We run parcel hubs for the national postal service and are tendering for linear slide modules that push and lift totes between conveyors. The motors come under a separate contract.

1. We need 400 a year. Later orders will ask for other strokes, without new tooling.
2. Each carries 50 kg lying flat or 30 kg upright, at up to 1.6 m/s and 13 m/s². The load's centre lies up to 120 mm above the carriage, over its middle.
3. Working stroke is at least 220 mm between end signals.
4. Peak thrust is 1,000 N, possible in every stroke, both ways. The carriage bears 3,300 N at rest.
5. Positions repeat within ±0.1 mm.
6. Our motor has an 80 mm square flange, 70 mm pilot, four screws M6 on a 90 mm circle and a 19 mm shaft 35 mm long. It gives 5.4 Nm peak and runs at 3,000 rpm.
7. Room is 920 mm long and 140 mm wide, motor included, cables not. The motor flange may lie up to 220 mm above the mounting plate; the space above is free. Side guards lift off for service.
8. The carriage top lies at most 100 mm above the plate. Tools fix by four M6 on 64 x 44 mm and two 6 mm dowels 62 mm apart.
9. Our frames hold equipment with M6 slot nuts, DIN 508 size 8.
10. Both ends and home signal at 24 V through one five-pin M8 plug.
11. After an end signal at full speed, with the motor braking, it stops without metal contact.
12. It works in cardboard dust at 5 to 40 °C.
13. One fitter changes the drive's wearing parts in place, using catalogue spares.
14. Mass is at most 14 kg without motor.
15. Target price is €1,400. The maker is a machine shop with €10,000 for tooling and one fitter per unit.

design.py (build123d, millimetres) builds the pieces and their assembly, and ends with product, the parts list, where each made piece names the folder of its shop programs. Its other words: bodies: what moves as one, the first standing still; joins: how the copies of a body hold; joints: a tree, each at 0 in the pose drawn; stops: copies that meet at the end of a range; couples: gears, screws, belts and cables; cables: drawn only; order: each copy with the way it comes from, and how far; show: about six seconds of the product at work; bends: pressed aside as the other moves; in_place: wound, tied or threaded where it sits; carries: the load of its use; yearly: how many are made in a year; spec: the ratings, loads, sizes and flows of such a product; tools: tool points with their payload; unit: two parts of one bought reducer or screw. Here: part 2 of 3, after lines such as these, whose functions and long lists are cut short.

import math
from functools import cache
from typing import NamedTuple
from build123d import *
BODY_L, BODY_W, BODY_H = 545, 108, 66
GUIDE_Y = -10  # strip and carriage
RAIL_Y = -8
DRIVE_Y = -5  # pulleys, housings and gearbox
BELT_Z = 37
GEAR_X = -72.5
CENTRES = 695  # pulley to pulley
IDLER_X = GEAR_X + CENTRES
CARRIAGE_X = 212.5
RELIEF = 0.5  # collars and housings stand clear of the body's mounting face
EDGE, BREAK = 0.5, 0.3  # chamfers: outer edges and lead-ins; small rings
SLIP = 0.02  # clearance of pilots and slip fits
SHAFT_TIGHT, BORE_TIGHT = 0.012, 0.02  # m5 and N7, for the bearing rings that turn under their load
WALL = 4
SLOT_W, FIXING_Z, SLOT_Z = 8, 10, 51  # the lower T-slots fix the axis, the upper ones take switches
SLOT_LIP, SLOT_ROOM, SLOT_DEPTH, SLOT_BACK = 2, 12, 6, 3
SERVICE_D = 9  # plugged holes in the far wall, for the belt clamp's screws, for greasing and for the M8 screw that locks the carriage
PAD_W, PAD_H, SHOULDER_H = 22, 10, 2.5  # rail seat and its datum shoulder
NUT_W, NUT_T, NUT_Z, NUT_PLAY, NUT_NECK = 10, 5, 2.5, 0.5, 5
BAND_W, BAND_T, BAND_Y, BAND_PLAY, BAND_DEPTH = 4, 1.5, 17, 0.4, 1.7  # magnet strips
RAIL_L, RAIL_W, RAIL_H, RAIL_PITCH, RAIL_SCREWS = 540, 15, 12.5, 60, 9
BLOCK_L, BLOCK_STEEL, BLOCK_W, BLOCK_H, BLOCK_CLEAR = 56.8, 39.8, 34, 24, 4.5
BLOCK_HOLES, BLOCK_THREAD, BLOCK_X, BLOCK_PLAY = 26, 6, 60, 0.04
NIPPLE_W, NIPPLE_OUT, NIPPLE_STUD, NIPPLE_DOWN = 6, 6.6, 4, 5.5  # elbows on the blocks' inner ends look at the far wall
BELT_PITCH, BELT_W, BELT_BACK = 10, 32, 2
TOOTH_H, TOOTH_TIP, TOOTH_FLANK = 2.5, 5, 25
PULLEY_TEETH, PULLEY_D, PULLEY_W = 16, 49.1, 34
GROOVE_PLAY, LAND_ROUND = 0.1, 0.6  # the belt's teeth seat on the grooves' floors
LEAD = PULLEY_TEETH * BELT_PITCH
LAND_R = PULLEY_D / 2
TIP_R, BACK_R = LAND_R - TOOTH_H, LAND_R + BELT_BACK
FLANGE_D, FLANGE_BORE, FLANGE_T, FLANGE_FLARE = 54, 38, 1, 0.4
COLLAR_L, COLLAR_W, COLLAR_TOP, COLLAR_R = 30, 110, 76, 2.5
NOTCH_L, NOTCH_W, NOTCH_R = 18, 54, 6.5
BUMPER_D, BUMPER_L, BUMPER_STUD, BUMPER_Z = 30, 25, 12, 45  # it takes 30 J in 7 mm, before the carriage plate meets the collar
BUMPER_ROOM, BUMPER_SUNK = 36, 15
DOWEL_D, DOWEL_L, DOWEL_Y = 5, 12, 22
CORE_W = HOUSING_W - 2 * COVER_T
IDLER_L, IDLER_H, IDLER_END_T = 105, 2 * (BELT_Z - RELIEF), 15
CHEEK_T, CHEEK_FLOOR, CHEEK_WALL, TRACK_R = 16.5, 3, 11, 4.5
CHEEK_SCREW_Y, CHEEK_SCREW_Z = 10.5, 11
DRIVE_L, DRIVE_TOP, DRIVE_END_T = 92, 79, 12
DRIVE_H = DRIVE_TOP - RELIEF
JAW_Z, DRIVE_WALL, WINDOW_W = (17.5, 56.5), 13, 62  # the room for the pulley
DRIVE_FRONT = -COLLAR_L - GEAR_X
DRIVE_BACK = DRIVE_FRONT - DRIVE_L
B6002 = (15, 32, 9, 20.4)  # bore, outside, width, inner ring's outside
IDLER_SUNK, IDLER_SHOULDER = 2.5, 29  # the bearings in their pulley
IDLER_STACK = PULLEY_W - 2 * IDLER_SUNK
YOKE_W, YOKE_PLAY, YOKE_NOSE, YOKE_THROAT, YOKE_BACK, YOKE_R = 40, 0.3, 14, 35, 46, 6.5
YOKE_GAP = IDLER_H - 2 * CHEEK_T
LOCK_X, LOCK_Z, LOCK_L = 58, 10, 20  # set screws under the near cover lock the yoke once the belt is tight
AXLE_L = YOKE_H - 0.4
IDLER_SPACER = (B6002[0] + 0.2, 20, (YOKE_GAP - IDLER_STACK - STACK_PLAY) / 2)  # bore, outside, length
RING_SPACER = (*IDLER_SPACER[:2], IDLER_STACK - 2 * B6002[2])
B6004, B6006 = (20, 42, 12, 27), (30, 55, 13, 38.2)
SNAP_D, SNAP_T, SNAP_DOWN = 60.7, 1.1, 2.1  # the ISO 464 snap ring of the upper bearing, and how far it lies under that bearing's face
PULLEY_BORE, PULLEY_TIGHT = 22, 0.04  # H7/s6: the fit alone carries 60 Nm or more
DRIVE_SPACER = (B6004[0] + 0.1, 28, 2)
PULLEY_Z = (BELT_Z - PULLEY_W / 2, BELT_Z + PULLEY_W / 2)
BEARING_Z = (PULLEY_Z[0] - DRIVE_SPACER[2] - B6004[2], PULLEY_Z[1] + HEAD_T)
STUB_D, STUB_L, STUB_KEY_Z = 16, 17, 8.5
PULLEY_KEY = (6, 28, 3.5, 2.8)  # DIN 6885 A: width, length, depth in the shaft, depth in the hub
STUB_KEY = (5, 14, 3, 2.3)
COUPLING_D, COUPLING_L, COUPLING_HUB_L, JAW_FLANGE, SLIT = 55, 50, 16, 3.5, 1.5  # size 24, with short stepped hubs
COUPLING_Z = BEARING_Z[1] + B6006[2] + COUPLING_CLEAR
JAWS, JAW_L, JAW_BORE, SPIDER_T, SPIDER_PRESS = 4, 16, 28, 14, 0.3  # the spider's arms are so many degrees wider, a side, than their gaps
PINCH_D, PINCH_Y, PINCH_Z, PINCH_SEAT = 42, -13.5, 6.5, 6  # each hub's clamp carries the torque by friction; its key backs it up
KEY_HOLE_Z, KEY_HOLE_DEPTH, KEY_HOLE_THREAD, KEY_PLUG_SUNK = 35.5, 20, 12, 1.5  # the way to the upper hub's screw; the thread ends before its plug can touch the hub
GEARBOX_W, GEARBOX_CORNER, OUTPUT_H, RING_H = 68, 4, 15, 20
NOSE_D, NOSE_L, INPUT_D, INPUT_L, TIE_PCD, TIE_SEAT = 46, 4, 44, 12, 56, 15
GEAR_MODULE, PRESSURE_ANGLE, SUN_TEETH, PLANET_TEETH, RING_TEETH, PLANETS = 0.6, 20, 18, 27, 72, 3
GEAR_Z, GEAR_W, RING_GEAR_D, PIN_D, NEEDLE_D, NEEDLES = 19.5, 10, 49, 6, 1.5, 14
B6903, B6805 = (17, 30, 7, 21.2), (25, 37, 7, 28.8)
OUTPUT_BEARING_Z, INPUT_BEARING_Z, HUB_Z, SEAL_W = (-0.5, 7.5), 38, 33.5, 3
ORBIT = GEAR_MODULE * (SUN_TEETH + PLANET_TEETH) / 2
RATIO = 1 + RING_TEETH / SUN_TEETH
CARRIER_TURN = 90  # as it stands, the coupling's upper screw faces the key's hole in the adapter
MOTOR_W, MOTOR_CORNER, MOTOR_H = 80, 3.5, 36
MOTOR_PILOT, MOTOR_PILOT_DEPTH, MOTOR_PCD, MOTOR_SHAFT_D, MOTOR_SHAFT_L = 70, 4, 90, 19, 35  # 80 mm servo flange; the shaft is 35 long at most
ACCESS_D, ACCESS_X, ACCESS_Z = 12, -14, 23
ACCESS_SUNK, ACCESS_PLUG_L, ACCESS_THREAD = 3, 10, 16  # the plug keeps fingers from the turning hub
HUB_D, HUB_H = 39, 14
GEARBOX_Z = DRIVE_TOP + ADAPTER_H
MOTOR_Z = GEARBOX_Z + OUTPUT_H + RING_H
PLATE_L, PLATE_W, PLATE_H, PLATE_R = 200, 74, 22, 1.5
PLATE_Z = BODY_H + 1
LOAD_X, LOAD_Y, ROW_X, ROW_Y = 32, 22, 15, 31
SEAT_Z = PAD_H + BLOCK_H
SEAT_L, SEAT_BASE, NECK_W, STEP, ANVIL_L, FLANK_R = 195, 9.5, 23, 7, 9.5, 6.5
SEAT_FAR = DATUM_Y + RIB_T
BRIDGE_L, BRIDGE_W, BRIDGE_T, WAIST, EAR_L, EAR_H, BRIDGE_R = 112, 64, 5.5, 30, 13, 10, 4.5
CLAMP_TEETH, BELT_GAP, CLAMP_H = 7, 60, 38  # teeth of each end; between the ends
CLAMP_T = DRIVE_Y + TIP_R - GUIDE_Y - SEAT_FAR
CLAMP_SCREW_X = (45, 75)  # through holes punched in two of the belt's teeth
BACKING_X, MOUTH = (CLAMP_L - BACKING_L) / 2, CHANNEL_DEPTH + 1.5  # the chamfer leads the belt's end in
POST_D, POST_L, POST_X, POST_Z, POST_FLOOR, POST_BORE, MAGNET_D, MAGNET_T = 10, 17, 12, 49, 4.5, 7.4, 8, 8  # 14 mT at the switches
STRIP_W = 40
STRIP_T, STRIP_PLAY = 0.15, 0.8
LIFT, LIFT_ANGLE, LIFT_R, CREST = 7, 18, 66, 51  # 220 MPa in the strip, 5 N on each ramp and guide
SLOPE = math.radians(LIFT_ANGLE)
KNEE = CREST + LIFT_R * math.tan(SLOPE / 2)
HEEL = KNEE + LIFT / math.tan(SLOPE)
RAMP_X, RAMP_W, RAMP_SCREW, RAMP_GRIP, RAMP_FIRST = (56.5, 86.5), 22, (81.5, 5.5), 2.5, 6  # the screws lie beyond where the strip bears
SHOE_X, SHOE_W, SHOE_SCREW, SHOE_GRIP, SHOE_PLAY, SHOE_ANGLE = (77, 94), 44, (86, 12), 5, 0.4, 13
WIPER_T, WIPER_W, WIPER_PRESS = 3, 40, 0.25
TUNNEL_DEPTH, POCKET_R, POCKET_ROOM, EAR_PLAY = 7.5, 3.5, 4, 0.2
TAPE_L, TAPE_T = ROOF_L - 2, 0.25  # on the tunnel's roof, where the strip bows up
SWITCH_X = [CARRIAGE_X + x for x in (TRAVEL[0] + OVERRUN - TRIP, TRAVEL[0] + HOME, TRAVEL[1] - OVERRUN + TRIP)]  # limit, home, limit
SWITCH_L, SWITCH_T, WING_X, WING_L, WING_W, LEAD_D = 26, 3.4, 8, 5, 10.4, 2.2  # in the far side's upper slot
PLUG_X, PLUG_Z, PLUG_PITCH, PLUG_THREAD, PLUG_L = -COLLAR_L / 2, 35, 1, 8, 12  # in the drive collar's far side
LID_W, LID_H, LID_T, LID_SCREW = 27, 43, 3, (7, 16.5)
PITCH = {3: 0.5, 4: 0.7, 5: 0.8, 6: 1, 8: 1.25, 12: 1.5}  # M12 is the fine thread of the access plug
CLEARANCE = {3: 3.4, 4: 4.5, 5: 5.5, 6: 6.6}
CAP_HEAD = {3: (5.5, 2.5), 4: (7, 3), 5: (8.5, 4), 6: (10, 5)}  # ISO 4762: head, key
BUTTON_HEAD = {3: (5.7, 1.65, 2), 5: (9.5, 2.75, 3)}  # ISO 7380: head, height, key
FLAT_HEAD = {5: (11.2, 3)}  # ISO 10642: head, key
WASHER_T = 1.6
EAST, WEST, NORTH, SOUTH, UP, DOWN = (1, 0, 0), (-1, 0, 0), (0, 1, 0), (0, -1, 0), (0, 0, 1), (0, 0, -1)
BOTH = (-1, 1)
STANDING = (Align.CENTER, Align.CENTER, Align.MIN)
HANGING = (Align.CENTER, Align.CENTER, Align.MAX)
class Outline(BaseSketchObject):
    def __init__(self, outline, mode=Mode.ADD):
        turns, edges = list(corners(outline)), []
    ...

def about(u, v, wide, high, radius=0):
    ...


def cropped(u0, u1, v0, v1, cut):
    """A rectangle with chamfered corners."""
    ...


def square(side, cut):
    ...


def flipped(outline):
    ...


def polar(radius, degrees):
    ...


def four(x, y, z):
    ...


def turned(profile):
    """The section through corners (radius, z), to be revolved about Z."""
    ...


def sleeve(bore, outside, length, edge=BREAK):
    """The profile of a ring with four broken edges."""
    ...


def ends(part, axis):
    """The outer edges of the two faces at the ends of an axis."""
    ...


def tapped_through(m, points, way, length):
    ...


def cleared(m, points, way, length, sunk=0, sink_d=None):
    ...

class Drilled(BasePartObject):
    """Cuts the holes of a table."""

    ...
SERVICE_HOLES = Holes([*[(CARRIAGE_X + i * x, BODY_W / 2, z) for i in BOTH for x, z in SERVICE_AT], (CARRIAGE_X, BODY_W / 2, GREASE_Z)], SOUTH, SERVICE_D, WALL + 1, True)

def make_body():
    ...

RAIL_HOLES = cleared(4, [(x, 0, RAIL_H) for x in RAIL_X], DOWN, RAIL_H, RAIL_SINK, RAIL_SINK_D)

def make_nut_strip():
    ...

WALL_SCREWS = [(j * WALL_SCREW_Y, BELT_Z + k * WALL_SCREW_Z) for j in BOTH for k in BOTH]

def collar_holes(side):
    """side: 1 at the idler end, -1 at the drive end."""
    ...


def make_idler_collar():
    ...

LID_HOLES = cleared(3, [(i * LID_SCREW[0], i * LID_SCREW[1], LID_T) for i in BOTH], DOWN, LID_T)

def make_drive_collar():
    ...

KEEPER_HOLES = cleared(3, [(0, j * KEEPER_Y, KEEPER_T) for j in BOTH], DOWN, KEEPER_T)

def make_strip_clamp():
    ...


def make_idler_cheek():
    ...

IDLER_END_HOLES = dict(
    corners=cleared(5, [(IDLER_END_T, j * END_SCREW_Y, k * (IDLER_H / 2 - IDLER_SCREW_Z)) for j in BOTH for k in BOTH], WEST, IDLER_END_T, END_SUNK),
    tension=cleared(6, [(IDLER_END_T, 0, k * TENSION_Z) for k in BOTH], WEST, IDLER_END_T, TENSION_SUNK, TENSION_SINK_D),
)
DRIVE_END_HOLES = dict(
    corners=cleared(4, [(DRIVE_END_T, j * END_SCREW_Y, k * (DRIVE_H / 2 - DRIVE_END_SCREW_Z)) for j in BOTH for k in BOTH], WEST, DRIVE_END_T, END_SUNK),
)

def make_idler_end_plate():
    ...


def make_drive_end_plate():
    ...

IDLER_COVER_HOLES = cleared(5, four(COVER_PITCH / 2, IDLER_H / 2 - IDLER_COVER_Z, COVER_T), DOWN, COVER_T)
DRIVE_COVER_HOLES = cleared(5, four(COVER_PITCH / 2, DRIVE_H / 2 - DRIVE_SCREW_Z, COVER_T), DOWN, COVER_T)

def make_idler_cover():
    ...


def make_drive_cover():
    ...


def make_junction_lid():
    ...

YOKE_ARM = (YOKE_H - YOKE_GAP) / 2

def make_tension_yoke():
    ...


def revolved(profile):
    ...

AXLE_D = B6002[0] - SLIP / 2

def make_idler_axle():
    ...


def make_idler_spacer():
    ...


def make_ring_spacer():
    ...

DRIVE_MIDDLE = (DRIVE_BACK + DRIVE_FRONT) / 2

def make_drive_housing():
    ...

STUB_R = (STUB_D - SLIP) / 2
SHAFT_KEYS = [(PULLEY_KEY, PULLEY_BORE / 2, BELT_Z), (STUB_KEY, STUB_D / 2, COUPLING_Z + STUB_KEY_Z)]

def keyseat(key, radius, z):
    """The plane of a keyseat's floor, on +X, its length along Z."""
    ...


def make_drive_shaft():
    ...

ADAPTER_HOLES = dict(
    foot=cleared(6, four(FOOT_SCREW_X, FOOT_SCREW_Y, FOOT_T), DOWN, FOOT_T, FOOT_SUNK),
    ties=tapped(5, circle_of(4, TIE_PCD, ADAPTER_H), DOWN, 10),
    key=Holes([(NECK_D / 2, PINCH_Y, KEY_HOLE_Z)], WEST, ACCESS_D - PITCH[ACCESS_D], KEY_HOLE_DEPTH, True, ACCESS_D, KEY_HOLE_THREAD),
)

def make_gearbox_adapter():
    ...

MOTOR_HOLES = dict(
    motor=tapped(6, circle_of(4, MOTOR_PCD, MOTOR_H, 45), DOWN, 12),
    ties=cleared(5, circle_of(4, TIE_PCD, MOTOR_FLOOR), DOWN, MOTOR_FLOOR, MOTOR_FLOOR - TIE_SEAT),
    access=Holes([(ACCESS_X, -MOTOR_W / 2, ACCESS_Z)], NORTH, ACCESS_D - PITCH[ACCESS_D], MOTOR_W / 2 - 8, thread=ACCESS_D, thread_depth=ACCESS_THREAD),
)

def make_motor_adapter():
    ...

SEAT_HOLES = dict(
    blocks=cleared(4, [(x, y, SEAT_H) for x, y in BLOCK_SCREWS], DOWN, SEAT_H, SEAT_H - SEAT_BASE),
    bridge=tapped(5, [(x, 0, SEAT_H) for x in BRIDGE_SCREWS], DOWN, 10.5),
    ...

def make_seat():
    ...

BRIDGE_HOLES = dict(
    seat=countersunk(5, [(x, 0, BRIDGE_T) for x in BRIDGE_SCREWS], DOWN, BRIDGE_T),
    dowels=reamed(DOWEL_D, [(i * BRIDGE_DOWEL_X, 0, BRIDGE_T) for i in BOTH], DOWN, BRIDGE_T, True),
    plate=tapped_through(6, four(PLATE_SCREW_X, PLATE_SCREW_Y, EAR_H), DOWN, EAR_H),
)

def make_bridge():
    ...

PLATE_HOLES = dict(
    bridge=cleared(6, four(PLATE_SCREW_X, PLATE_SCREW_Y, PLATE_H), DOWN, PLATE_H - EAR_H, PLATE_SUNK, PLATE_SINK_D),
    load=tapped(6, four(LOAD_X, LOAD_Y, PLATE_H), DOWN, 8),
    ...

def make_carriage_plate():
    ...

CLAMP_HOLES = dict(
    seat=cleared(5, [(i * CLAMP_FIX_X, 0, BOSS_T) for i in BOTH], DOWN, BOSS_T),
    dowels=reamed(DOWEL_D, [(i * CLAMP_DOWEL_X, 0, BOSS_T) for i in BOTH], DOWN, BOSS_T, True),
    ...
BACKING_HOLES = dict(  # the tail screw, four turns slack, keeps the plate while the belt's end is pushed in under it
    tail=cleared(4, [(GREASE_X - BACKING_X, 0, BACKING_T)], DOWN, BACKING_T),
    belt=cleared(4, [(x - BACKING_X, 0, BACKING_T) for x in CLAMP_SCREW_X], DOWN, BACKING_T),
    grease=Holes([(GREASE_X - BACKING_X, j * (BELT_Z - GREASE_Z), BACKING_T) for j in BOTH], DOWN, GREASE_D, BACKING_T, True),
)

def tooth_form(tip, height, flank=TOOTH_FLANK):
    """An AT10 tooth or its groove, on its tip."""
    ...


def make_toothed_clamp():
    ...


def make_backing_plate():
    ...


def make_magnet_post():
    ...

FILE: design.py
# ================================================================ sealing strip
MITRE = math.tan(SLOPE / 2)
STRIP_ENDS = (-NOTCH_L + 1 - CARRIAGE_X, BODY_L + NOTCH_L - 1 - CARRIAGE_X)


def lift_line(above):
    """The knee and the heel of a line that runs so far above the strip's underside."""
    return [(KNEE + above * MITRE, LIFT + above, LIFT_R + above), (HEEL + above * MITRE, above, LIFT_R + STRIP_T - above)]


def make_sealing_strip():
    """It is bought flat, and the carriage lifts it wherever it stands; drawn with its hump in one place"""
    lower, upper = [[(STRIP_ENDS[0], h, 0), *flipped(lift_line(h)), *lift_line(h), (STRIP_ENDS[1], h, 0)] for h in (0, STRIP_T)]
    with BuildPart() as strip:
        with BuildSketch(Plane.XZ):
            Outline(lower + upper[::-1])
        extrude(amount=STRIP_W / 2, both=True)
    return strip.part


RAMP_H = BODY_H + LIFT - PLATE_Z + STEP
RAMP_MIDDLE = RAMP_SCREW[0]
RAMP_BEGIN = Vector(CREST, RAMP_H - LIFT_R) + Vector(polar(LIFT_R, 90 - RAMP_FIRST))  # the strip's curve has begun over the bridge
RAMP_KNEE = RAMP_BEGIN + Vector(polar(LIFT_R * math.tan(math.radians(LIFT_ANGLE - RAMP_FIRST) / 2), -RAMP_FIRST))
RAMP_TOP = [RAMP_KNEE.Y + (RAMP_KNEE.X - x) * math.tan(math.radians(angle)) for x, angle in zip(RAMP_X, (RAMP_FIRST, LIFT_ANGLE))]
RAMP_OUTLINE = [(x - RAMP_MIDDLE, z, r) for x, z, r in ((RAMP_X[0], 0, 0), (RAMP_X[1], 0, 0), (RAMP_X[1], RAMP_TOP[1], 1), (RAMP_KNEE.X, RAMP_KNEE.Y, LIFT_R), (RAMP_X[0], RAMP_TOP[0], 1))]
RAMP_HOLES = cleared(3, [(0, j * RAMP_SCREW[1], RAMP_H) for j in BOTH], DOWN, RAMP_H, RAMP_H - RAMP_GRIP)


def make_strip_ramp():
    with BuildPart() as ramp:
        with BuildSketch(Plane.XZ):
            Outline(RAMP_OUTLINE)
        extrude(amount=RAMP_W / 2, both=True)
        Drilled(RAMP_HOLES)
    return ramp.part


SHOE_H = PLATE_Z + EAR_H - BODY_H - STRIP_T - SHOE_PLAY
SHOE_R, SHOE_SLOPE = LIFT_R - SHOE_PLAY, math.radians(SHOE_ANGLE)
SHOE_HEEL = HEEL + (LIFT_R + STRIP_T) * MITRE - SHOE_R * math.tan(SHOE_SLOPE / 2)
SHOE_NOSE = (SHOE_HEEL - SHOE_X[0]) * math.tan(SHOE_SLOPE)
SHOE_OUTLINE = [(x - SHOE_SCREW[0], z, r) for x, z, r in ((SHOE_X[0], SHOE_NOSE, 1), (SHOE_HEEL, 0, SHOE_R), (SHOE_X[1], 0, 0), (SHOE_X[1], SHOE_H, 0), (SHOE_X[0], SHOE_H, 0))]
SHOE_HOLES = cleared(3, [(0, j * SHOE_SCREW[1], 0) for j in BOTH], UP, SHOE_H, SHOE_H - SHOE_GRIP)


def make_strip_guide():
    with BuildPart() as shoe:
        with BuildSketch(Plane.XZ):
            Outline(SHOE_OUTLINE)
        extrude(amount=SHOE_W / 2, both=True)
        Drilled(SHOE_HOLES)
    return shoe.part


WIPER_H = SHOE_H + SHOE_PLAY + WIPER_PRESS
WIPER_OUTLINE = about(0, 0, WIPER_W, WIPER_H, 0.5)


def make_wiper():
    with BuildPart() as wiper:
        with BuildSketch():
            Outline(WIPER_OUTLINE)
        extrude(amount=WIPER_T)
    return wiper.part


# ================================================================ bought: guide, belt, small parts
def rail_outline(play=0):
    half, lean = RAIL_W / 2 + play, play * math.tan(math.pi / 8)
    side = [(half, 0, 0), (half, 3.5 + lean, 0), (half - 2, 5.5 + lean, 0), (half - 2, 7.5 - lean, 0), (half, 9.5 - lean, 0), (half, RAIL_H - 1 + lean, 0), (half - 1 - play + lean, RAIL_H + play, 0)]
    return side + flipped(side)


def make_rail():
    with BuildPart() as rail:
        with BuildSketch(Plane.YZ):
            Outline(rail_outline())
        extrude(amount=RAIL_L / 2, both=True)
        Drilled(RAIL_HOLES)
    return rail.part


AT_NIPPLE = Plane.YZ.offset(BLOCK_L / 2).location * Pos(0, BLOCK_H - NIPPLE_DOWN)


def make_ball_block():
    with BuildPart() as block:
        for length, less in ((BLOCK_STEEL, 0), (BLOCK_L, 0.6)):
            with BuildSketch(Plane.YZ):
                Outline(cropped(less - BLOCK_W / 2, BLOCK_W / 2 - less, BLOCK_CLEAR, BLOCK_H - less, 0.8))
                Outline(rail_outline(BLOCK_PLAY), mode=Mode.SUBTRACT)
            extrude(amount=length / 2, both=True)
        with Locations(AT_NIPPLE):
            Cylinder(2, NIPPLE_STUD + 1, align=HANGING, mode=Mode.SUBTRACT)
        with Locations(*four(BLOCK_HOLES / 2, BLOCK_HOLES / 2, BLOCK_H)):
            Cylinder(2, BLOCK_THREAD, align=HANGING, mode=Mode.SUBTRACT)
    return block.part


def make_grease_nipple():
    with BuildPart() as nipple:
        Box(NIPPLE_W, NIPPLE_W, NIPPLE_OUT + NIPPLE_W / 2, align=STANDING)
        Cylinder(2, NIPPLE_STUD, align=HANGING)
        with BuildSketch(Plane.YZ):
            with Locations((0, NIPPLE_OUT)):
                Circle(2)
        extrude(amount=1.5 * NIPPLE_W)
        chamfer(nipple.edges().sort_by(Axis.X)[-1], 1)
    return nipple.part


def on_belt(s):
    """The line of centres beside the point s of the pitch line, counted from where the near run leaves the drive pulley; +Y looks at the belt."""
    idler, drive = (min(max(s - start, 0), LEAD / 2) for start in (CENTRES, 2 * CENTRES + LEAD / 2))
    x = min(s, CENTRES) - min(max(s - CENTRES - LEAD / 2, 0), CENTRES)
    return Pos(x, 0) * Rot(0, 0, 180 + (idler + drive) * 360 / LEAD)


BELT_TEETH = round((2 * CENTRES + LEAD - BELT_GAP) / BELT_PITCH)


def make_belt():
    middle = CARRIAGE_X - GEAR_X
    with BuildPart() as belt:
        with BuildSketch():
            with Locations((CENTRES / 2, 0)):
                SlotCenterToCenter(CENTRES, 2 * BACK_R)
                SlotCenterToCenter(CENTRES, 2 * LAND_R, mode=Mode.SUBTRACT)
            with Locations(*[on_belt(s) * Pos(0, TIP_R) for s in range(0, 2 * CENTRES + LEAD, BELT_PITCH)]):
                Outline(tooth_form(TOOTH_TIP, TOOTH_H + 0.1))
            Outline(about(middle, BACK_R, BELT_GAP, BACK_R), mode=Mode.SUBTRACT)
        extrude(amount=BELT_W / 2, both=True)
        Drilled(cleared(4, [(middle + i * x, BACK_R, 0) for i in BOTH for x in CLAMP_SCREW_X], SOUTH, BACK_R - TIP_R))
    return belt.part


def pulley(bore, keyway=None):
    """bore is the profile of its hole, from one face to the other."""
    flange = [(FLANGE_BORE / 2, 0), (LAND_R, 0), (FLANGE_D / 2, FLANGE_FLARE), (FLANGE_D / 2, FLANGE_FLARE + FLANGE_T), (LAND_R, FLANGE_T), (FLANGE_BORE / 2, FLANGE_T)]
    with BuildPart() as wheel:
        with BuildSketch() as teeth:
            Circle(LAND_R)
            with PolarLocations(TIP_R, PULLEY_TEETH), Locations(Rot(0, 0, -90)):
                Outline(tooth_form(TOOTH_TIP + GROOVE_PLAY, TOOTH_H + 0.1), mode=Mode.SUBTRACT)
            fillet([v for v in teeth.vertices() if Vector(v).length > LAND_R - 0.1], LAND_ROUND)
        extrude(amount=PULLEY_W)
        revolve(turned([(r, -z) for r, z in flange]), Axis.Z)
        revolve(turned([(r, PULLEY_W + z) for r, z in flange]), Axis.Z)
        revolve(turned([(0, 0), *bore, (0, PULLEY_W)]), Axis.Z, mode=Mode.SUBTRACT)
        if keyway:
            Box(PULLEY_BORE / 2 + keyway[3], keyway[0], PULLEY_W, align=(Align.MIN, Align.CENTER, Align.MIN), mode=Mode.SUBTRACT)
    return wheel.part


def both_faces(half):
    return half + [(r, PULLEY_W - z) for r, z in reversed(half)]


def make_drive_pulley():
    return pulley(both_faces([(PULLEY_BORE / 2 + BREAK, 0), (PULLEY_BORE / 2, BREAK)]), PULLEY_KEY)


def make_idler_pulley():
    seat, floor = (B6002[1] - BORE_TIGHT) / 2, IDLER_SUNK + B6002[2]
    return pulley(both_faces([(seat + EDGE, 0), (seat, EDGE), (seat, floor), (IDLER_SHOULDER / 2, floor)]))


COUPLING_R, PINCH_R, JAW_ANGLE = COUPLING_D / 2, PINCH_D / 2, 90 / JAWS
PINCH_HOLES = dict(
    head=cleared(6, [(PINCH_Y, PINCH_R, PINCH_Z)], SOUTH, PINCH_R, PINCH_R - PINCH_SEAT),
    thread=tapped_through(6, [(PINCH_Y, 0, PINCH_Z)], SOUTH, PINCH_R),
)


def sector(half_angle):
    return [(*polar(radius, j * half_angle), 0) for radius, j in ((STUB_D / 2, -1), (COUPLING_D, -1), (COUPLING_D, 1), (STUB_D / 2, 1))]


def make_coupling_hub():
    with BuildPart() as hub:
        revolve(turned(sleeve(STUB_D, COUPLING_D, COUPLING_HUB_L, EDGE)), Axis.Z)
        add(ring(PINCH_D, COUPLING_D, COUPLING_HUB_L - JAW_FLANGE), mode=Mode.SUBTRACT)
        chamfer(hub.faces().sort_by(Axis.Z)[0].outer_wire().edges(), EDGE)
        with BuildSketch(Plane.XY.offset(COUPLING_HUB_L)):
            with PolarLocations(0, JAWS, JAW_ANGLE):
                Outline(sector(JAW_ANGLE / 2))
            Circle(COUPLING_R - EDGE, mode=Mode.INTERSECT)
            Circle(JAW_BORE / 2, mode=Mode.SUBTRACT)
        extrude(amount=JAW_L)
        chamfer(hub.edges().group_by(Axis.Z)[-1], EDGE)
        Box(STUB_D / 2 + STUB_KEY[3], STUB_KEY[0], COUPLING_HUB_L, align=(Align.MIN, Align.CENTER, Align.MIN), mode=Mode.SUBTRACT)
        Box(COUPLING_D, SLIT, COUPLING_HUB_L, align=(Align.MAX, Align.CENTER, Align.MIN), mode=Mode.SUBTRACT)
        for holes in PINCH_HOLES.values():
            Drilled(holes)
    return hub.part


def make_coupling_spider():
    with BuildPart() as spider:
        with BuildSketch():
            Circle((JAW_BORE - 1) / 2)
            with PolarLocations(0, 2 * JAWS):
                Outline(sector(JAW_ANGLE / 2 + SPIDER_PRESS))
            Circle(COUPLING_R - EDGE, mode=Mode.INTERSECT)
            Circle((STUB_D + 1) / 2, mode=Mode.SUBTRACT)
        extrude(amount=SPIDER_T / 2, both=True)
        with PolarLocations((JAW_BORE + COUPLING_D) / 4, JAWS, 2 * JAW_ANGLE):  # pips keep it between the hubs
            Cylinder(1.5, COUPLING_L - 2 * COUPLING_HUB_L)
    return spider.part


def socket(key, z):
    with BuildSketch(Plane.XY.offset(z)) as hexagon:
        RegularPolygon(key / 2, 6, major_radius=False)
    return hexagon.sketch


def shank(m, length):
    return [(0, -length), (m / 2 - m / 10, -length), (m / 2, m / 10 - length)]


@cache
def cap_screw(m, length):
    head, key = CAP_HEAD[m]
    with BuildPart() as screw:
        revolve(turned([*shank(m, length), (m / 2, 0), (head / 2, 0), (head / 2, 0.9 * m), (0.45 * head, m), (0, m)]), Axis.Z)
        extrude(socket(key, m), amount=-0.55 * m, mode=Mode.SUBTRACT)
    return screw.part


@cache
def button_screw(m, length):
    head, height, key = BUTTON_HEAD[m]
    with BuildPart() as screw:
        with BuildSketch(Plane.XZ):
            with BuildLine():
                Polyline((0.22 * head, height), (0, height), *shank(m, length), (m / 2, 0), (head / 2, 0), (head / 2, 0.15 * height))
                RadiusArc((head / 2, 0.15 * height), (0.22 * head, height), -0.6 * head)
            make_face()
        revolve(axis=Axis.Z)
        extrude(socket(key, height), amount=-0.6 * height, mode=Mode.SUBTRACT)
    return screw.part


@cache
def flat_screw(m, length):
    head, key = FLAT_HEAD[m]
    with BuildPart() as screw:
        revolve(turned([*shank(m, length), (m / 2, (m - head) / 2), (head / 2, 0), (0, 0)]), Axis.Z)
        extrude(socket(key, 0), amount=-0.44 * m, mode=Mode.SUBTRACT)
    return screw.part


@cache
def set_screw(m, length):
    with BuildPart() as screw:
        revolve(turned([*shank(m, length), (m / 2, 0), (0, 0)]), Axis.Z)
        extrude(socket(m / 2, 0), amount=-0.55 * m, mode=Mode.SUBTRACT)
    return screw.part


def make_plug_nut():
    with BuildPart() as nut:
        extrude(socket(13, 0), amount=4)
        Cylinder(4, 4, align=STANDING, mode=Mode.SUBTRACT)
    return nut.part


def ring(bore, outside, width):
    with BuildPart() as piece:
        Cylinder(outside / 2, width, align=STANDING)
        Cylinder(bore / 2, width, align=STANDING, mode=Mode.SUBTRACT)
    return piece.part


def disc(diameter, length, edge):
    with BuildPart() as piece:
        Cylinder(diameter / 2, length, align=STANDING)
        chamfer(piece.edges().filter_by(GeomType.CIRCLE), edge)
    return piece.part


@cache
def inner_ring(bearing):
    bore, _, width, shoulder = bearing
    return revolved(sleeve(bore, shoulder, width))


@cache
def outer_ring(bearing):
    """With its balls and both seals as one solid"""
    _, outside, width, shoulder = bearing
    inner, rim, outer = shoulder / 2 + 0.04, outside / 2 - (outside - shoulder) / 6, outside / 2
    half = [(inner, 0.4), (rim, 0.4), (rim, 0), (outer - 0.3, 0), (outer, 0.3)]
    return revolved(half + [(r, width - z) for r, z in reversed(half)])


def make_upper_outer_ring():
    """With its snap ring as one solid"""
    with BuildPart() as piece:
        add(outer_ring(B6006))
        with Locations((0, 0, B6006[2] - SNAP_DOWN - SNAP_T)):
            add(ring(B6006[1], SNAP_D, SNAP_T))
    return piece.part


def make_key(key):
    with BuildPart() as piece:
        with BuildSketch():
            SlotOverall(key[1], key[0])
        extrude(amount=key[0])
    return piece.part


def make_bumper():
    with BuildPart() as bumper:
        Cylinder(BUMPER_D / 2, BUMPER_L, align=STANDING)
        fillet(bumper.edges().sort_by(Axis.Z)[-1], 2)
        Cylinder(4, BUMPER_STUD, align=HANGING)
    return bumper.part


def make_service_plug():
    """Drawn free: its shank is larger than the hole."""
    shank, head = SERVICE_D / 2 + 0.15, SERVICE_D / 2 + 1.5
    return revolved([(0, -WALL - 1), (shank - 0.8, -WALL - 1), (shank, -WALL), (shank, 0), (head, 0), (head, 0.5), (head - 0.5, 1), (0, 1)])


def make_magnet_strip():
    with BuildPart() as band:
        Box(BODY_L - 1, BAND_W, BAND_T, align=STANDING)
    return band.part


def make_glide_tape():
    with BuildPart() as tape:
        Box(TAPE_L, STRIP_W, TAPE_T, align=HANGING)
    return tape.part


def make_switch():
    """Its face is on z = 0, flush with the body's side; its set screw lifts its wings against the slot's lips, and other leads pass behind it."""
    with BuildPart() as switch:
        Box(SWITCH_L, SLOT_W - 0.4, SWITCH_T, align=HANGING)
        with Locations((WING_X, 0, -SLOT_LIP)):
            Box(WING_L, WING_W, SWITCH_T - SLOT_LIP, align=HANGING)
        with Locations((WING_X, 0, 0)):
            Hole(1.5)
    return switch.part


def make_plug():
    """Its hexagon bears on z = 0; five pins and a key stand in its shell."""
    with BuildPart() as plug:
        extrude(socket(10, 0), amount=3)
        Cylinder(4, PLUG_THREAD, align=HANGING)
        Cylinder(3.3, PLUG_L, align=HANGING)
        with Locations((0, 0, 3)):
            add(ring(6, 8, 7))
            with PolarLocations(1.7, 5):
                Cylinder(0.4, 5, align=STANDING)
            with Locations((-3, 0, 0)):
                Box(1.2, 1, 6, align=STANDING)
    return plug.part


# ================================================================ bought: the planetary gearbox, z = 0 at its output face, inside
def half_tooth(radius, teeth, backlash):
    """Half the angle that an involute tooth takes up at a radius, in degrees."""
    alpha, pitch_r = math.radians(PRESSURE_ANGLE), GEAR_MODULE * teeth / 2
    beta = math.acos(min(1, pitch_r * math.cos(alpha) / radius))
    return math.degrees((GEAR_MODULE * math.pi / 2 - backlash) / 2 / pitch_r + math.tan(alpha) - alpha - math.tan(beta) + beta)


class Teeth(BaseSketchObject):
    """A toothed disc whose first tooth lies at the angle first."""

    def __init__(self, teeth, root, tip, backlash=0.04, first=0, mode=Mode.ADD):
        flank = [(r, half_tooth(r, teeth, backlash)) for r in (root, (root + tip) / 2, tip)]
        edges, step = [], 360 / teeth
        for at in (first + k * step for k in range(teeth)):
            rise, fall = [polar(r, at - a) for r, a in flank], [polar(r, at + a) for r, a in reversed(flank)]
            edges += [Edge.make_three_point_arc(*rise), Edge.make_three_point_arc(rise[-1], polar(tip, at), fall[0]), Edge.make_three_point_arc(*fall),
                      Edge.make_three_point_arc(fall[-1], polar(root, at + step / 2), polar(root, at + step - flank[0][1]))]
        super().__init__(Face(Wire(edges)), mode=mode)


def gearbox_block(z, height):
    with BuildPart() as block:
        with BuildSketch(Plane.XY.offset(z)):
            Outline(square(GEARBOX_W, GEARBOX_CORNER))
            with PolarLocations(TIE_PCD / 2, 4):
                Circle(CLEARANCE[5] / 2, mode=Mode.SUBTRACT)
        extrude(amount=height)
        chamfer(ends(block, Axis.Z), 0.3)
    return block.part


def make_output_housing():
    seat, nose, (low, high) = B6903[1] / 2, NOSE_D / 2 - SLIP / 2, OUTPUT_BEARING_Z
    with BuildPart() as housing:
        add(gearbox_block(0, OUTPUT_H))
        revolve(turned([(0, -NOSE_L), (nose - EDGE, -NOSE_L), (nose, EDGE - NOSE_L), (nose, OUTPUT_H), (RING_GEAR_D / 2, OUTPUT_H), (RING_GEAR_D / 2, GEAR_Z - 1), (0, GEAR_Z - 1)]), Axis.Z)
        revolve(turned([(0, -NOSE_L), (seat, -NOSE_L), (seat, low + B6903[2]), (seat - 1.2, low + B6903[2]), (seat - 1.2, high), (seat, high), (seat, high + B6903[2]),
                        (nose - 2, high + B6903[2]), (nose - 2, GEAR_Z - 1), (0, GEAR_Z - 1)]), Axis.Z, mode=Mode.SUBTRACT)
    return housing.part


def make_ring_housing():
    with BuildPart() as housing:
        add(gearbox_block(OUTPUT_H, RING_H))
        with Locations((0, 0, OUTPUT_H)):
            Cylinder(NOSE_D / 2, RING_H, align=STANDING, mode=Mode.SUBTRACT)
            Cylinder(RING_GEAR_D / 2, GEAR_Z + GEAR_W + 1 - OUTPUT_H, align=STANDING, mode=Mode.SUBTRACT)
    return housing.part


def make_ring_gear():
    pitch_r = GEAR_MODULE * RING_TEETH / 2
    with BuildPart() as gear:
        with BuildSketch(Plane.XY.offset(GEAR_Z - 1)):
            Circle(RING_GEAR_D / 2)
            Teeth(RING_TEETH, pitch_r - 0.9 * GEAR_MODULE, pitch_r + 1.25 * GEAR_MODULE, backlash=-0.04, mode=Mode.SUBTRACT)
        extrude(amount=GEAR_W + 2)
    return gear.part


def make_input_cover():
    face, seat, spigot = OUTPUT_H + RING_H, B6805[1] / 2, INPUT_D / 2 - SLIP / 2
    return revolved([(seat - 2, HUB_Z), (NOSE_D / 2, HUB_Z), (NOSE_D / 2, face), (spigot, face), (spigot, face + INPUT_L - EDGE), (spigot - EDGE, face + INPUT_L),
                     (seat, face + INPUT_L), (seat, INPUT_BEARING_Z), (seat - 2, INPUT_BEARING_Z)])


def make_output_seal():
    """Drawn free: its lip is smaller than the shaft, and its rim larger than the bore."""
    shaft, rim = B6903[0] / 2, B6903[1] / 2 + 0.1
    return revolved([(shaft + 0.5, 0), (rim, 0), (rim, SEAL_W), (rim - 1.5, SEAL_W), (rim - 1.5, 1.5), (shaft + 1.8, 1.5), (shaft + 1.8, SEAL_W), (shaft + 0.3, SEAL_W),
                     (shaft - 0.4, SEAL_W - 0.8), (shaft + 0.5, 1.5)])


OUTPUT_KEY_Z = COUPLING_Z + COUPLING_L - STUB_KEY_Z - GEARBOX_Z


def make_planet_carrier():
    tip, journal, shoulder = COUPLING_Z + COUPLING_L - STUB_L - GEARBOX_Z, B6903[0] / 2, OUTPUT_BEARING_Z[1] + B6903[2]
    low, high, rim = GEAR_Z - 0.3, GEAR_Z + GEAR_W + 0.3, 20
    with BuildPart() as carrier:
        revolve(turned([(0, tip), (STUB_R - EDGE, tip), (STUB_R, tip + EDGE), (STUB_R, tip + STUB_L), (journal, tip + STUB_L), (journal, shoulder), (journal + 2, shoulder),
                        (journal + 2, shoulder + 0.7), (rim, shoulder + 0.7), (rim, low), (0, low)]), Axis.Z)
        with BuildSketch(Plane.XY.offset(low)):
            with PolarLocations(ORBIT, PLANETS):
                Circle(PIN_D / 2)
            with PolarLocations(rim - 4.5, PLANETS, 180 / PLANETS):
                Circle(4)
        extrude(amount=high - low)
        with Locations((0, 0, high)):
            add(ring(15, 2 * rim, 3))
        with BuildSketch(keyseat(STUB_KEY, STUB_D / 2, OUTPUT_KEY_Z)):
            SlotOverall(STUB_KEY[1], STUB_KEY[0])
        extrude(amount=STUB_KEY[0], mode=Mode.SUBTRACT)
    return carrier.part


def spur(teeth, first=0):
    return Teeth(teeth, GEAR_MODULE * (teeth / 2 - 1.25), GEAR_MODULE * (teeth / 2 + 1), first=first)


def make_planet():
    with BuildPart() as planet:
        with BuildSketch():
            spur(PLANET_TEETH)
            Circle(PIN_D / 2 + NEEDLE_D + SLIP, mode=Mode.SUBTRACT)
        extrude(amount=GEAR_W)
    return planet.part


def make_needle_cage():
    middle = (PIN_D + NEEDLE_D) / 2 + SLIP
    with BuildPart() as cage:
        with Locations((0, 0, 0), (0, 0, GEAR_W - 0.8)):
            add(ring(PIN_D + 2 * SLIP, PIN_D + 2 * NEEDLE_D + 2 * SLIP, 0.8))
        with PolarLocations(middle, NEEDLES):
            Cylinder(NEEDLE_D / 2 - 0.005, GEAR_W, align=STANDING)
    return cage.part


HUB_SCREW_Z = OUTPUT_H + RING_H + ACCESS_Z
HUB_SEAT = 5


def make_sun_shaft():
    floor, low, top = OUTPUT_H + RING_H + MOTOR_H - MOTOR_SHAFT_L - 0.5, HUB_SCREW_Z - HUB_H / 2, HUB_SCREW_Z + HUB_H / 2
    journal, bore, hub, shoulder = B6805[0] / 2, MOTOR_SHAFT_D / 2, HUB_D / 2, INPUT_BEARING_Z + B6805[2]
    with BuildPart() as shaft:
        with BuildSketch(Plane.XY.offset(GEAR_Z)):
            spur(SUN_TEETH, RATIO * CARRIER_TURN)
        extrude(amount=GEAR_W)
        revolve(turned([(0, GEAR_Z), (4.5, GEAR_Z), (4.5, HUB_Z), (journal, HUB_Z), (journal, shoulder), (journal + 1.5, shoulder), (journal + 1.5, low), (hub, low), (hub, top - EDGE),
                        (hub - EDGE, top), (bore + EDGE, top), (bore, top - EDGE), (bore, floor), (0, floor)]), Axis.Z)
        with Locations((0, 0, shoulder + 1)):
            Box(HUB_D, SLIT, top, align=(Align.MAX, Align.CENTER, Align.MIN), mode=Mode.SUBTRACT)
        Drilled(cleared(5, [(ACCESS_X, -hub, HUB_SCREW_Z)], NORTH, hub, hub - HUB_SEAT))
        Drilled(tapped_through(5, [(ACCESS_X, 0, HUB_SCREW_Z)], NORTH, hub))
    return shaft.part


# ================================================================ places
def pointing(point, way):
    """Z along way."""
    return Plane(point, z_dir=way).location


def seats(holes, lift=0):
    """Where a table's screws bear, their heads outward."""
    return [pointing(Vector(p) + Vector(holes.way) * (holes.sunk - lift), -Vector(holes.way)) for p in holes.points]


def floors(holes):
    """Where a table's dowels stand."""
    return seats(holes, -holes.reamed_depth)


def put(piece, places, *within):
    """A copy at each of the places, inside each of the outer places."""
    return [outer * place * piece for outer in within or [Location()] for place in places]


TURN = (Rot(), Rot(0, 0, 180))
AT_IDLER_COLLAR = Pos(BODY_L, 0, 0)
AT_RAIL = Pos(BODY_L / 2, RAIL_Y, PAD_H)
AT_DRIVE = Pos(GEAR_X, DRIVE_Y, 0)
AT_IDLER = Pos(IDLER_X, DRIVE_Y, BELT_Z)
AT_CHEEKS = [Pos(BODY_L + COLLAR_L, DRIVE_Y, RELIEF), Pos(BODY_L + COLLAR_L, DRIVE_Y, RELIEF + IDLER_H) * Rot(180, 0, 0)]
AT_IDLER_END = Pos(BODY_L + COLLAR_L + IDLER_L, DRIVE_Y, BELT_Z)
AT_DRIVE_END = AT_DRIVE * Pos(DRIVE_BACK, 0, RELIEF + DRIVE_H / 2) * Rot(0, 0, 180)
AT_IDLER_COVERS = [Pos(BODY_L + COLLAR_L + IDLER_L / 2, DRIVE_Y + j * CORE_W / 2, BELT_Z) * Rot(-90 * j, 0, 0) for j in BOTH]
AT_DRIVE_COVERS = [AT_DRIVE * Pos(DRIVE_MIDDLE, j * CORE_W / 2, RELIEF + DRIVE_H / 2) * Rot(-90 * j, 0, 0) for j in BOTH]
AT_KEEPERS = [Pos(-NOTCH_L / 2, GUIDE_Y, BODY_H + STRIP_T) * Rot(0, 0, 180), Pos(BODY_L + NOTCH_L / 2, GUIDE_Y, BODY_H + STRIP_T)]
AT_SHAFT = AT_DRIVE * Rot(0, 0, CARRIER_TURN)
AT_HUBS = [AT_SHAFT * Pos(0, 0, COUPLING_Z), AT_SHAFT * Pos(0, 0, COUPLING_Z + COUPLING_L) * Rot(180, 0, 0)]

AT_IDLER_PULLEY = AT_IDLER * Rot(0, 0, -CENTRES % BELT_PITCH * 360 / LEAD) * Pos(0, 0, -PULLEY_W / 2)
AT_IDLER_BEARINGS = [Pos(0, 0, -IDLER_STACK / 2), Pos(0, 0, RING_SPACER[2] / 2)]
AT_ADAPTER = AT_DRIVE * Pos(0, 0, DRIVE_TOP)
AT_GEARBOX = AT_DRIVE * Pos(0, 0, GEARBOX_Z)
AT_CARRIER = AT_SHAFT * Pos(0, 0, GEARBOX_Z)
AT_PLANETS = [AT_CARRIER * Rot(0, 0, 360 * k / PLANETS) * Pos(ORBIT, 0, GEAR_Z) * Rot(0, 0, -CARRIER_TURN * RING_TEETH / PLANET_TEETH) for k in range(PLANETS)]
AT_MOTOR = AT_DRIVE * Pos(0, 0, MOTOR_Z)
AT_SEAT = Pos(CARRIAGE_X, GUIDE_Y, SEAT_Z)
AT_PLATE = Pos(CARRIAGE_X, GUIDE_Y, PLATE_Z)
AT_BLOCKS = [Pos(CARRIAGE_X, RAIL_Y, PAD_H) * turn * Pos(-BLOCK_X, 0, 0) for turn in TURN]
AT_CLAMP = Pos(CARRIAGE_X, GUIDE_Y + SEAT_FAR, BELT_Z) * Rot(-90, 0, 0)
AT_BACKINGS = [AT_CLAMP * turn * Pos(BACKING_X, 0, CLAMP_T) for turn in TURN]
AT_POSTS = [AT_CLAMP * Pos(point) for point in CLAMP_HOLES["posts"].points]
AT_RAMPS = [AT_PLATE * turn * Pos(RAMP_MIDDLE, 0, -STEP) for turn in TURN]
AT_SHOES = [AT_PLATE * turn * Pos(SHOE_SCREW[0], 0, EAR_H - SHOE_H) for turn in TURN]
AT_LID = Pos(PLUG_X, COLLAR_W / 2, PLUG_Z) * Rot(-90, 0, 0)
AT_SWITCHES = [Pos(x, BODY_W / 2, SLOT_Z) * Rot(-90, 0, 0) for x in SWITCH_X]

if __name__ == "__main__":
    dowel, washer = disc(DOWEL_D, DOWEL_L, 0.5), ring(6.4, 12, WASHER_T)
    assembly = Compound(children=[
        Location() * make_body(),  # Body-1
        *put(make_service_plug(), seats(SERVICE_HOLES)),  # Service plug
        Pos(BODY_L / 2, RAIL_Y, NUT_Z) * make_nut_strip(),  # Nut strip-1
        AT_RAIL * make_rail(),  # Rail-1
        *put(cap_screw(4, 14), seats(RAIL_HOLES), AT_RAIL),  # Rail screw
        *put(make_magnet_strip(), [Pos(BODY_L / 2, GUIDE_Y + j * BAND_Y, BODY_H - BAND_DEPTH) for j in BOTH]),  # Magnet strip
        Pos(CARRIAGE_X, GUIDE_Y, BODY_H) * make_sealing_strip(),  # Sealing strip-1
        *put(make_strip_clamp(), AT_KEEPERS),  # Strip clamp
        *put(button_screw(3, 10), seats(KEEPER_HOLES), *AT_KEEPERS),  # Strip clamp screw
        Location() * make_drive_collar(),  # Drive collar-1
        AT_IDLER_COLLAR * make_idler_collar(),  # Idler collar-1
        *put(cap_screw(6, 30), seats(collar_holes(-1)["ports"])),  # Collar screw
        *put(cap_screw(6, 30), seats(collar_holes(1)["ports"]), AT_IDLER_COLLAR),  # Collar screw
        *put(dowel, floors(collar_holes(-1)["dowels"])),  # Collar dowel
        *put(dowel, floors(collar_holes(1)["dowels"]), AT_IDLER_COLLAR),  # Collar dowel
        *put(dowel, floors(collar_holes(-1)["locators"])),  # Body dowel
        *put(dowel, floors(collar_holes(1)["locators"]), AT_IDLER_COLLAR),  # Body dowel
        *put(make_bumper(), [pointing((-BUMPER_SUNK, RAIL_Y, BUMPER_Z), EAST), pointing((BODY_L + BUMPER_SUNK, RAIL_Y, BUMPER_Z), WEST)]),  # Bumper
        AT_DRIVE * make_drive_housing(),  # Drive housing-1
        *put(cap_screw(5, 25), [pointing((DRIVE_FRONT - DRIVE_WALL, y, z), WEST) for y, z in WALL_SCREWS], AT_DRIVE),  # Housing screw
        AT_DRIVE_END * make_drive_end_plate(),  # Drive end plate-1
        *put(cap_screw(4, 12), seats(DRIVE_END_HOLES["corners"]), AT_DRIVE_END),  # Drive end screw
        *put(make_drive_cover(), AT_DRIVE_COVERS),  # Drive cover
        *put(button_screw(5, 14), seats(DRIVE_COVER_HOLES), *AT_DRIVE_COVERS),  # Cover screw
        AT_SHAFT * make_drive_shaft(),  # Drive shaft-1
        AT_DRIVE * Pos(0, 0, BEARING_Z[0]) * inner_ring(B6004),  # Drive bearing inner ring-1
        AT_DRIVE * Pos(0, 0, BEARING_Z[0]) * outer_ring(B6004),  # Drive bearing outer ring-1
        AT_DRIVE * Pos(0, 0, BEARING_Z[1]) * inner_ring(B6006),  # Upper bearing inner ring-1
        AT_DRIVE * Pos(0, 0, BEARING_Z[1]) * make_upper_outer_ring(),  # Upper bearing outer ring-1
        AT_DRIVE * Pos(0, 0, BEARING_Z[0] + B6004[2]) * ring(*DRIVE_SPACER),  # Drive spacer-1
        AT_SHAFT * keyseat(*SHAFT_KEYS[0]).location * make_key(PULLEY_KEY),  # Pulley key-1
        *put(make_key(STUB_KEY), [AT_SHAFT * keyseat(*SHAFT_KEYS[1]).location, AT_CARRIER * keyseat(STUB_KEY, STUB_D / 2, OUTPUT_KEY_Z).location]),  # Coupling key
        AT_SHAFT * Pos(0, 0, PULLEY_Z[0]) * make_drive_pulley(),  # Drive pulley-1
        AT_IDLER_PULLEY * make_idler_pulley(),  # Idler pulley-1
        AT_DRIVE * Pos(0, 0, BELT_Z) * make_belt(),  # Belt-1
        *put(make_idler_cheek(), AT_CHEEKS),  # Idler cheek
        *put(cap_screw(6, 20), [pointing((CHEEK_WALL, j * CHEEK_SCREW_Y, CHEEK_SCREW_Z), EAST) for j in BOTH], *AT_CHEEKS),  # Cheek screw
        AT_IDLER * make_tension_yoke(),  # Tension yoke-1
        AT_IDLER * Pos(0, 0, -AXLE_L / 2) * make_idler_axle(),  # Idler axle-1
        AT_IDLER * pointing((-AXLE_D / 2 - 6, 0, (YOKE_GAP + YOKE_ARM) / 2), WEST) * set_screw(4, 6),  # Axle set screw-1
        *put(inner_ring(B6002), AT_IDLER_BEARINGS, AT_IDLER),  # Idler bearing inner ring
        *put(outer_ring(B6002), AT_IDLER_BEARINGS, AT_IDLER),  # Idler bearing outer ring
        AT_IDLER * Pos(0, 0, -RING_SPACER[2] / 2) * make_ring_spacer(),  # Ring spacer-1
        *put(make_idler_spacer(), [Pos(0, 0, -IDLER_STACK / 2 - IDLER_SPACER[2]), Pos(0, 0, IDLER_STACK / 2)], AT_IDLER),  # Idler spacer
        *put(set_screw(6, LOCK_L), [pointing((BODY_L + COLLAR_L + LOCK_X, DRIVE_Y - YOKE_W / 2 - LOCK_L, BELT_Z + k * (IDLER_H / 2 - LOCK_Z)), SOUTH) for k in BOTH]),  # Yoke lock screw
        AT_IDLER_END * make_idler_end_plate(),  # Idler end plate-1
        *put(cap_screw(5, 16), seats(IDLER_END_HOLES["corners"]), AT_IDLER_END),  # Idler end screw
        *put(washer, seats(IDLER_END_HOLES["tension"]), AT_IDLER_END),  # Tension washer
        *put(cap_screw(6, 35), seats(IDLER_END_HOLES["tension"], WASHER_T), AT_IDLER_END),  # Tension screw
        *put(make_idler_cover(), AT_IDLER_COVERS),  # Idler cover
        *put(button_screw(5, 14), seats(IDLER_COVER_HOLES), *AT_IDLER_COVERS),  # Cover screw
        *put(make_coupling_hub(), AT_HUBS),  # Coupling hub
        AT_SHAFT * Pos(0, 0, COUPLING_Z + COUPLING_L / 2) * make_coupling_spider(),  # Coupling spider-1
        *put(cap_screw(6, 18), seats(PINCH_HOLES["head"]), *AT_HUBS),  # Coupling screw
        AT_ADAPTER * make_gearbox_adapter(),  # Gearbox adapter-1
        *put(cap_screw(6, 25), seats(ADAPTER_HOLES["foot"]), AT_ADAPTER),  # Foot screw
        AT_GEARBOX * make_output_housing(),  # Gearbox output housing-1
        AT_GEARBOX * make_ring_housing(),  # Gearbox ring housing-1
        AT_GEARBOX * make_ring_gear(),  # Gearbox ring gear-1
        AT_GEARBOX * make_input_cover(),  # Gearbox input cover-1
        AT_GEARBOX * Pos(0, 0, -NOSE_L) * make_output_seal(),  # Gearbox seal-1
        *put(outer_ring(B6903), [Pos(0, 0, z) for z in OUTPUT_BEARING_Z], AT_GEARBOX),  # Gearbox output bearing outer ring
        *put(inner_ring(B6903), [Pos(0, 0, z) for z in OUTPUT_BEARING_Z], AT_GEARBOX),  # Gearbox output bearing inner ring
        AT_GEARBOX * Pos(0, 0, INPUT_BEARING_Z) * outer_ring(B6805),  # Gearbox input bearing outer ring-1
        AT_GEARBOX * Pos(0, 0, INPUT_BEARING_Z) * inner_ring(B6805),  # Gearbox input bearing inner ring-1
        AT_CARRIER * make_planet_carrier(),  # Gearbox carrier-1
        *put(make_planet(), AT_PLANETS),  # Gearbox planet
        *put(make_needle_cage(), AT_PLANETS),  # Gearbox needle cage
        AT_GEARBOX * make_sun_shaft(),  # Gearbox sun shaft-1
        AT_GEARBOX * pointing((ACCESS_X, -HUB_SEAT, HUB_SCREW_Z), SOUTH) * cap_screw(5, 14),  # Gearbox clamp screw-1
        AT_MOTOR * make_motor_adapter(),  # Motor adapter-1
        *put(set_screw(ACCESS_D, ACCESS_PLUG_L), [AT_MOTOR * seats(MOTOR_HOLES["access"], -ACCESS_SUNK)[0], AT_ADAPTER * seats(ADAPTER_HOLES["key"], -KEY_PLUG_SUNK)[0]]),  # Access plug
        *put(cap_screw(5, 60), seats(MOTOR_HOLES["ties"]), AT_MOTOR),  # Tie screw
        *put(make_ball_block(), AT_BLOCKS),  # Ball block
        *put(make_grease_nipple(), [at * AT_NIPPLE * turn for at, turn in zip(AT_BLOCKS, TURN)]),  # Grease nipple
        AT_SEAT * make_seat(),  # Seat-1
        *put(cap_screw(4, 14), seats(SEAT_HOLES["blocks"]), AT_SEAT),  # Block screw
        *put(dowel, floors(SEAT_HOLES["clamp_dowels"]), AT_SEAT),  # Clamp dowel
        AT_CLAMP * make_toothed_clamp(),  # Toothed clamp-1
        *put(cap_screw(5, 20), seats(CLAMP_HOLES["seat"]), AT_CLAMP),  # Clamp fixing screw
        *put(make_backing_plate(), AT_BACKINGS),  # Backing plate
        *put(cap_screw(4, 16), seats(BACKING_HOLES["belt"]), *AT_BACKINGS),  # Long clamp screw
        *put(cap_screw(4, 14), seats(BACKING_HOLES["tail"]), *AT_BACKINGS),  # Short clamp screw
        *put(make_magnet_post(), AT_POSTS),  # Magnet post
        *put(cap_screw(4, 12), [Pos(0, 0, POST_FLOOR)], *AT_POSTS),  # Post screw
        *put(disc(MAGNET_D, MAGNET_T, 0.2), [Pos(0, 0, POST_L - MAGNET_T)], *AT_POSTS),  # Switch magnet
        *put(dowel, floors(SEAT_HOLES["dowels"]), AT_SEAT),  # Bridge dowel
        AT_PLATE * make_bridge(),  # Bridge-1
        *put(flat_screw(5, 16), seats(BRIDGE_HOLES["seat"]), AT_PLATE),  # Bridge screw
        *put(make_strip_ramp(), AT_RAMPS),  # Strip ramp
        *put(cap_screw(3, 10), seats(RAMP_HOLES), *AT_RAMPS),  # Ramp screw
        AT_PLATE * make_carriage_plate(),  # Carriage plate-1
        AT_PLATE * Pos(0, 0, TUNNEL_DEPTH) * make_glide_tape(),  # Glide tape-1
        *put(make_strip_guide(), AT_SHOES),  # Strip guide
        *put(cap_screw(3, 12), seats(SHOE_HOLES), *AT_SHOES),  # Guide screw
        *put(make_wiper(), [turn * Plane.YZ.offset(SHOE_X[1]).location * Pos(0, EAR_H - WIPER_H / 2) for turn in TURN], AT_PLATE),  # Wiper
        *put(cap_screw(6, 14), seats(PLATE_HOLES["bridge"]), AT_PLATE),  # Plate screw
        AT_PLATE * Pos(LOAD_X, -LOAD_Y, PLATE_H) * set_screw(6, 8),  # Blanking screw-1
        *put(make_switch(), AT_SWITCHES),  # Magnetic switch
        *put(set_screw(3, SLOT_DEPTH), [Pos(WING_X, 0, 0)], *AT_SWITCHES),  # Switch screw
        AT_LID * make_junction_lid(),  # Junction lid-1
        *put(button_screw(3, 10), seats(LID_HOLES), AT_LID),  # Lid screw
        AT_LID * Pos(0, 0, LID_T) * make_plug(),  # Panel plug-1
        AT_LID * Rot(180, 0, 0) * make_plug_nut(),  # Plug nut-1
    ])


# ================================================================ product
def some(name, last, first=1):
    return [f"{name}-{k}" for k in range(first, last + 1)]


def made(name, material, finish, **more):
    return {name: {"folder": name.lower().replace(" ", "_"), "material": material, "finish": finish, **more}}


def bought(name, what, finish=None, **more):
    return {name: {"bought": what, **({"finish": finish} if finish else {}), **more}}


def thread(male, m, start, end, pitch=None):
    return {"male": male, "d": m, "pitch": pitch or PITCH[m], "from": list(start), "to": list(end)}


def step(copies, way=None, travel=40):
    copies = [copies] if isinstance(copies, str) else copies
    return {"put": copies, "from": list(way), "travel": travel} if way else {"put": copies}


def lead(k):
    """From a switch along the floor of its slot, behind the other switches, into the drive collar and down to the back of the plug."""
    x, z, floor, side = SWITCH_X[k] - SWITCH_L / 2, SLOT_Z, BODY_W / 2 - SLOT_DEPTH + LEAD_D / 2 + 0.1, (0, -1, 1)[k]
    lane, apart, bend = side * (SLOT_ROOM - LEAD_D - 0.6) / 2, side * (LEAD_D + 0.2), 9.5
    way = [((x, (BODY_W - SWITCH_T) / 2, z), WEST), ((x - 14, floor, z), WEST), ((x - 32, floor, z + lane), WEST), ((25, floor, z + lane), WEST), ((0, floor, z + apart), WEST),
           ((-bend - apart, floor - 0.7, z - bend), DOWN), ((-bend - apart - 1.5, floor - 1, PLUG_Z + 1), (-1, 0, -2))]
    return {"d": LEAD_D, "finish": "black rubber", "through": [["frame", list(point), list(heading)] for point, heading in way]}


ALUMINIUM, FREE_STEEL, BLACK, BRIGHT = "aluminium 6061-T6", "free-cutting steel 11SMnPb30", "#2e2b2c anodised", "aluminium"
DARK_STEEL = "blackened steel"
GEARBOX = "planetary gearbox 68 mm, 5:1, 97 % efficient, 30 Nm, input for a shaft of 19 x 35 at most, 16 mm keyed output"
COUPLING = "backlash-free jaw coupling size 24, 55 x 50, short stepped keyed clamp hubs bored 16, 98 Shore A spider, 60 Nm rated, 120 Nm peak"
PULLEY = f"timing pulley AT10, {PULLEY_TEETH} teeth, flanged, for a {BELT_W} mm belt"
UPPER_BEARING = "sealed ball bearing 6006-2RS NR, 30 x 55 x 13, with snap ring"
GEARBOX_COPIES = ["Gearbox output housing-1", "Gearbox ring housing-1", "Gearbox ring gear-1", "Gearbox input cover-1", "Gearbox seal-1", *some("Gearbox output bearing outer ring", 2),
                  *some("Gearbox output bearing inner ring", 2), "Gearbox input bearing outer ring-1", "Gearbox input bearing inner ring-1", "Gearbox carrier-1",
                  *some("Gearbox planet", PLANETS), *some("Gearbox needle cage", PLANETS), "Gearbox sun shaft-1", "Gearbox clamp screw-1"]

product = {
    "name": "Belt-driven rodless linear axis with planetary gearbox",
    "yearly": 400,
    "pieces": {
        **made("Body", "aluminium 6063-T6", "aluminium"),
        **made("Nut strip", "mild steel S235", "zinc steel"),
        **made("Strip clamp", "stainless steel 303", "stainless steel"),
        **made("Drive collar", ALUMINIUM, BLACK),
        **made("Idler collar", ALUMINIUM, BLACK),
        **made("Drive housing", ALUMINIUM, BLACK),
        **made("Drive end plate", ALUMINIUM, BLACK),
        **made("Drive cover", "aluminium 5052-H32", BLACK),
        **made("Drive shaft", "steel C45", "steel"),
        **made("Idler cheek", ALUMINIUM, BLACK),
        **made("Tension yoke", ALUMINIUM, BRIGHT),
        **made("Idler axle", "steel C45", "steel"),
        **made("Ring spacer", FREE_STEEL, DARK_STEEL),
        **made("Idler spacer", FREE_STEEL, DARK_STEEL),
        **made("Idler end plate", ALUMINIUM, BLACK),
        **made("Idler cover", "aluminium 5052-H32", BLACK),
        **made("Junction lid", "aluminium 5052-H32", BLACK),
        **made("Gearbox adapter", ALUMINIUM, BLACK),
        **made("Motor adapter", ALUMINIUM, BLACK),
        **made("Seat", ALUMINIUM, BRIGHT),
        **made("Toothed clamp", ALUMINIUM, BRIGHT),
        **made("Backing plate", ALUMINIUM, BRIGHT),
        **made("Magnet post", ALUMINIUM, BRIGHT),
        **made("Bridge", "steel C45", DARK_STEEL),
        **made("Strip ramp", "acetal (POM)", "white plastic"),
        **made("Strip guide", "acetal (POM)", "white plastic"),
        **made("Wiper", "felt", "grey felt"),
        **made("Carriage plate", ALUMINIUM, BLACK),
        **bought("Rail", "linear guide rail EGR15U, 540 long", "steel", material="hardened steel", grams=675),
        **bought("Ball block", "linear guide ball block EGH15CA", "steel", material="hardened steel", grams=150,
                 threads=[*[thread(False, 4, (x, y, z), (x, y, z - BLOCK_THREAD)) for x, y, z in four(BLOCK_HOLES / 2, BLOCK_HOLES / 2, BLOCK_H)],
                          thread(False, 4, AT_NIPPLE.position, AT_NIPPLE.position - Vector(NIPPLE_STUD + 1, 0, 0))]),
        **bought("Grease nipple", "grease nipple M4, 90 degree elbow", "brass", material="brass", grams=3, threads=[thread(True, 4, (0, 0, 0), (0, 0, -NIPPLE_STUD))]),
        **bought("Service plug", "rubber blanking plug for a 9 mm hole", "black rubber", material="rubber NBR", grams=0.5),
        **bought("Belt", f"timing belt AT10 x {BELT_W}, polyurethane with steel cords, open length of {BELT_TEETH} teeth", "#d8d2bc plastic", material="TPU", grams=283),
        **bought("Drive pulley", f"{PULLEY}, bored 22 H7 with keyway", BRIGHT, material="aluminium", grams=135),
        **bought("Idler pulley", f"{PULLEY}, bored for two 6002 bearings", BRIGHT, material="aluminium", grams=100),
        **bought("Coupling hub", COUPLING, BRIGHT, material="aluminium", grams=74, threads=[thread(False, 6, (PINCH_Y, -SLIT / 2, PINCH_Z), (PINCH_Y, -13, PINCH_Z))]),
        **bought("Coupling spider", COUPLING, "#b8322a plastic", material="TPU", grams=21),
        **bought("Sealing strip", "stainless spring strip 40 x 0.15, slit, with rounded edges, cut from the coil", "stainless steel", material="stainless spring steel 301", grams=28,
                 flexible=True),
        **bought("Magnet strip", "flexible ferrite magnet strip 4 x 1.5", "#3a3230 plastic", material="rubber", grams=12),
        **bought("Glide tape", "self-adhesive glass cloth tape 40 x 0.25, PTFE-coated", "#8a6a40 plastic", material="fabric", grams=1.2),
        **bought("Bumper", "polyurethane buffer 30 x 25, 90 Shore A, with M8 stud", "#c9962c plastic", material="TPU", grams=32, threads=[thread(True, 8, (0, 0, 0), (0, 0, -BUMPER_STUD))]),
        **bought("Drive bearing inner ring", "BEARING 6004"),
        **bought("Drive bearing outer ring", "BEARING 6004"),
        **bought("Idler bearing inner ring", "BEARING 6002"),
        **bought("Idler bearing outer ring", "BEARING 6002"),
        **bought("Upper bearing inner ring", UPPER_BEARING, "steel", material="bearing steel 100Cr6", grams=43),
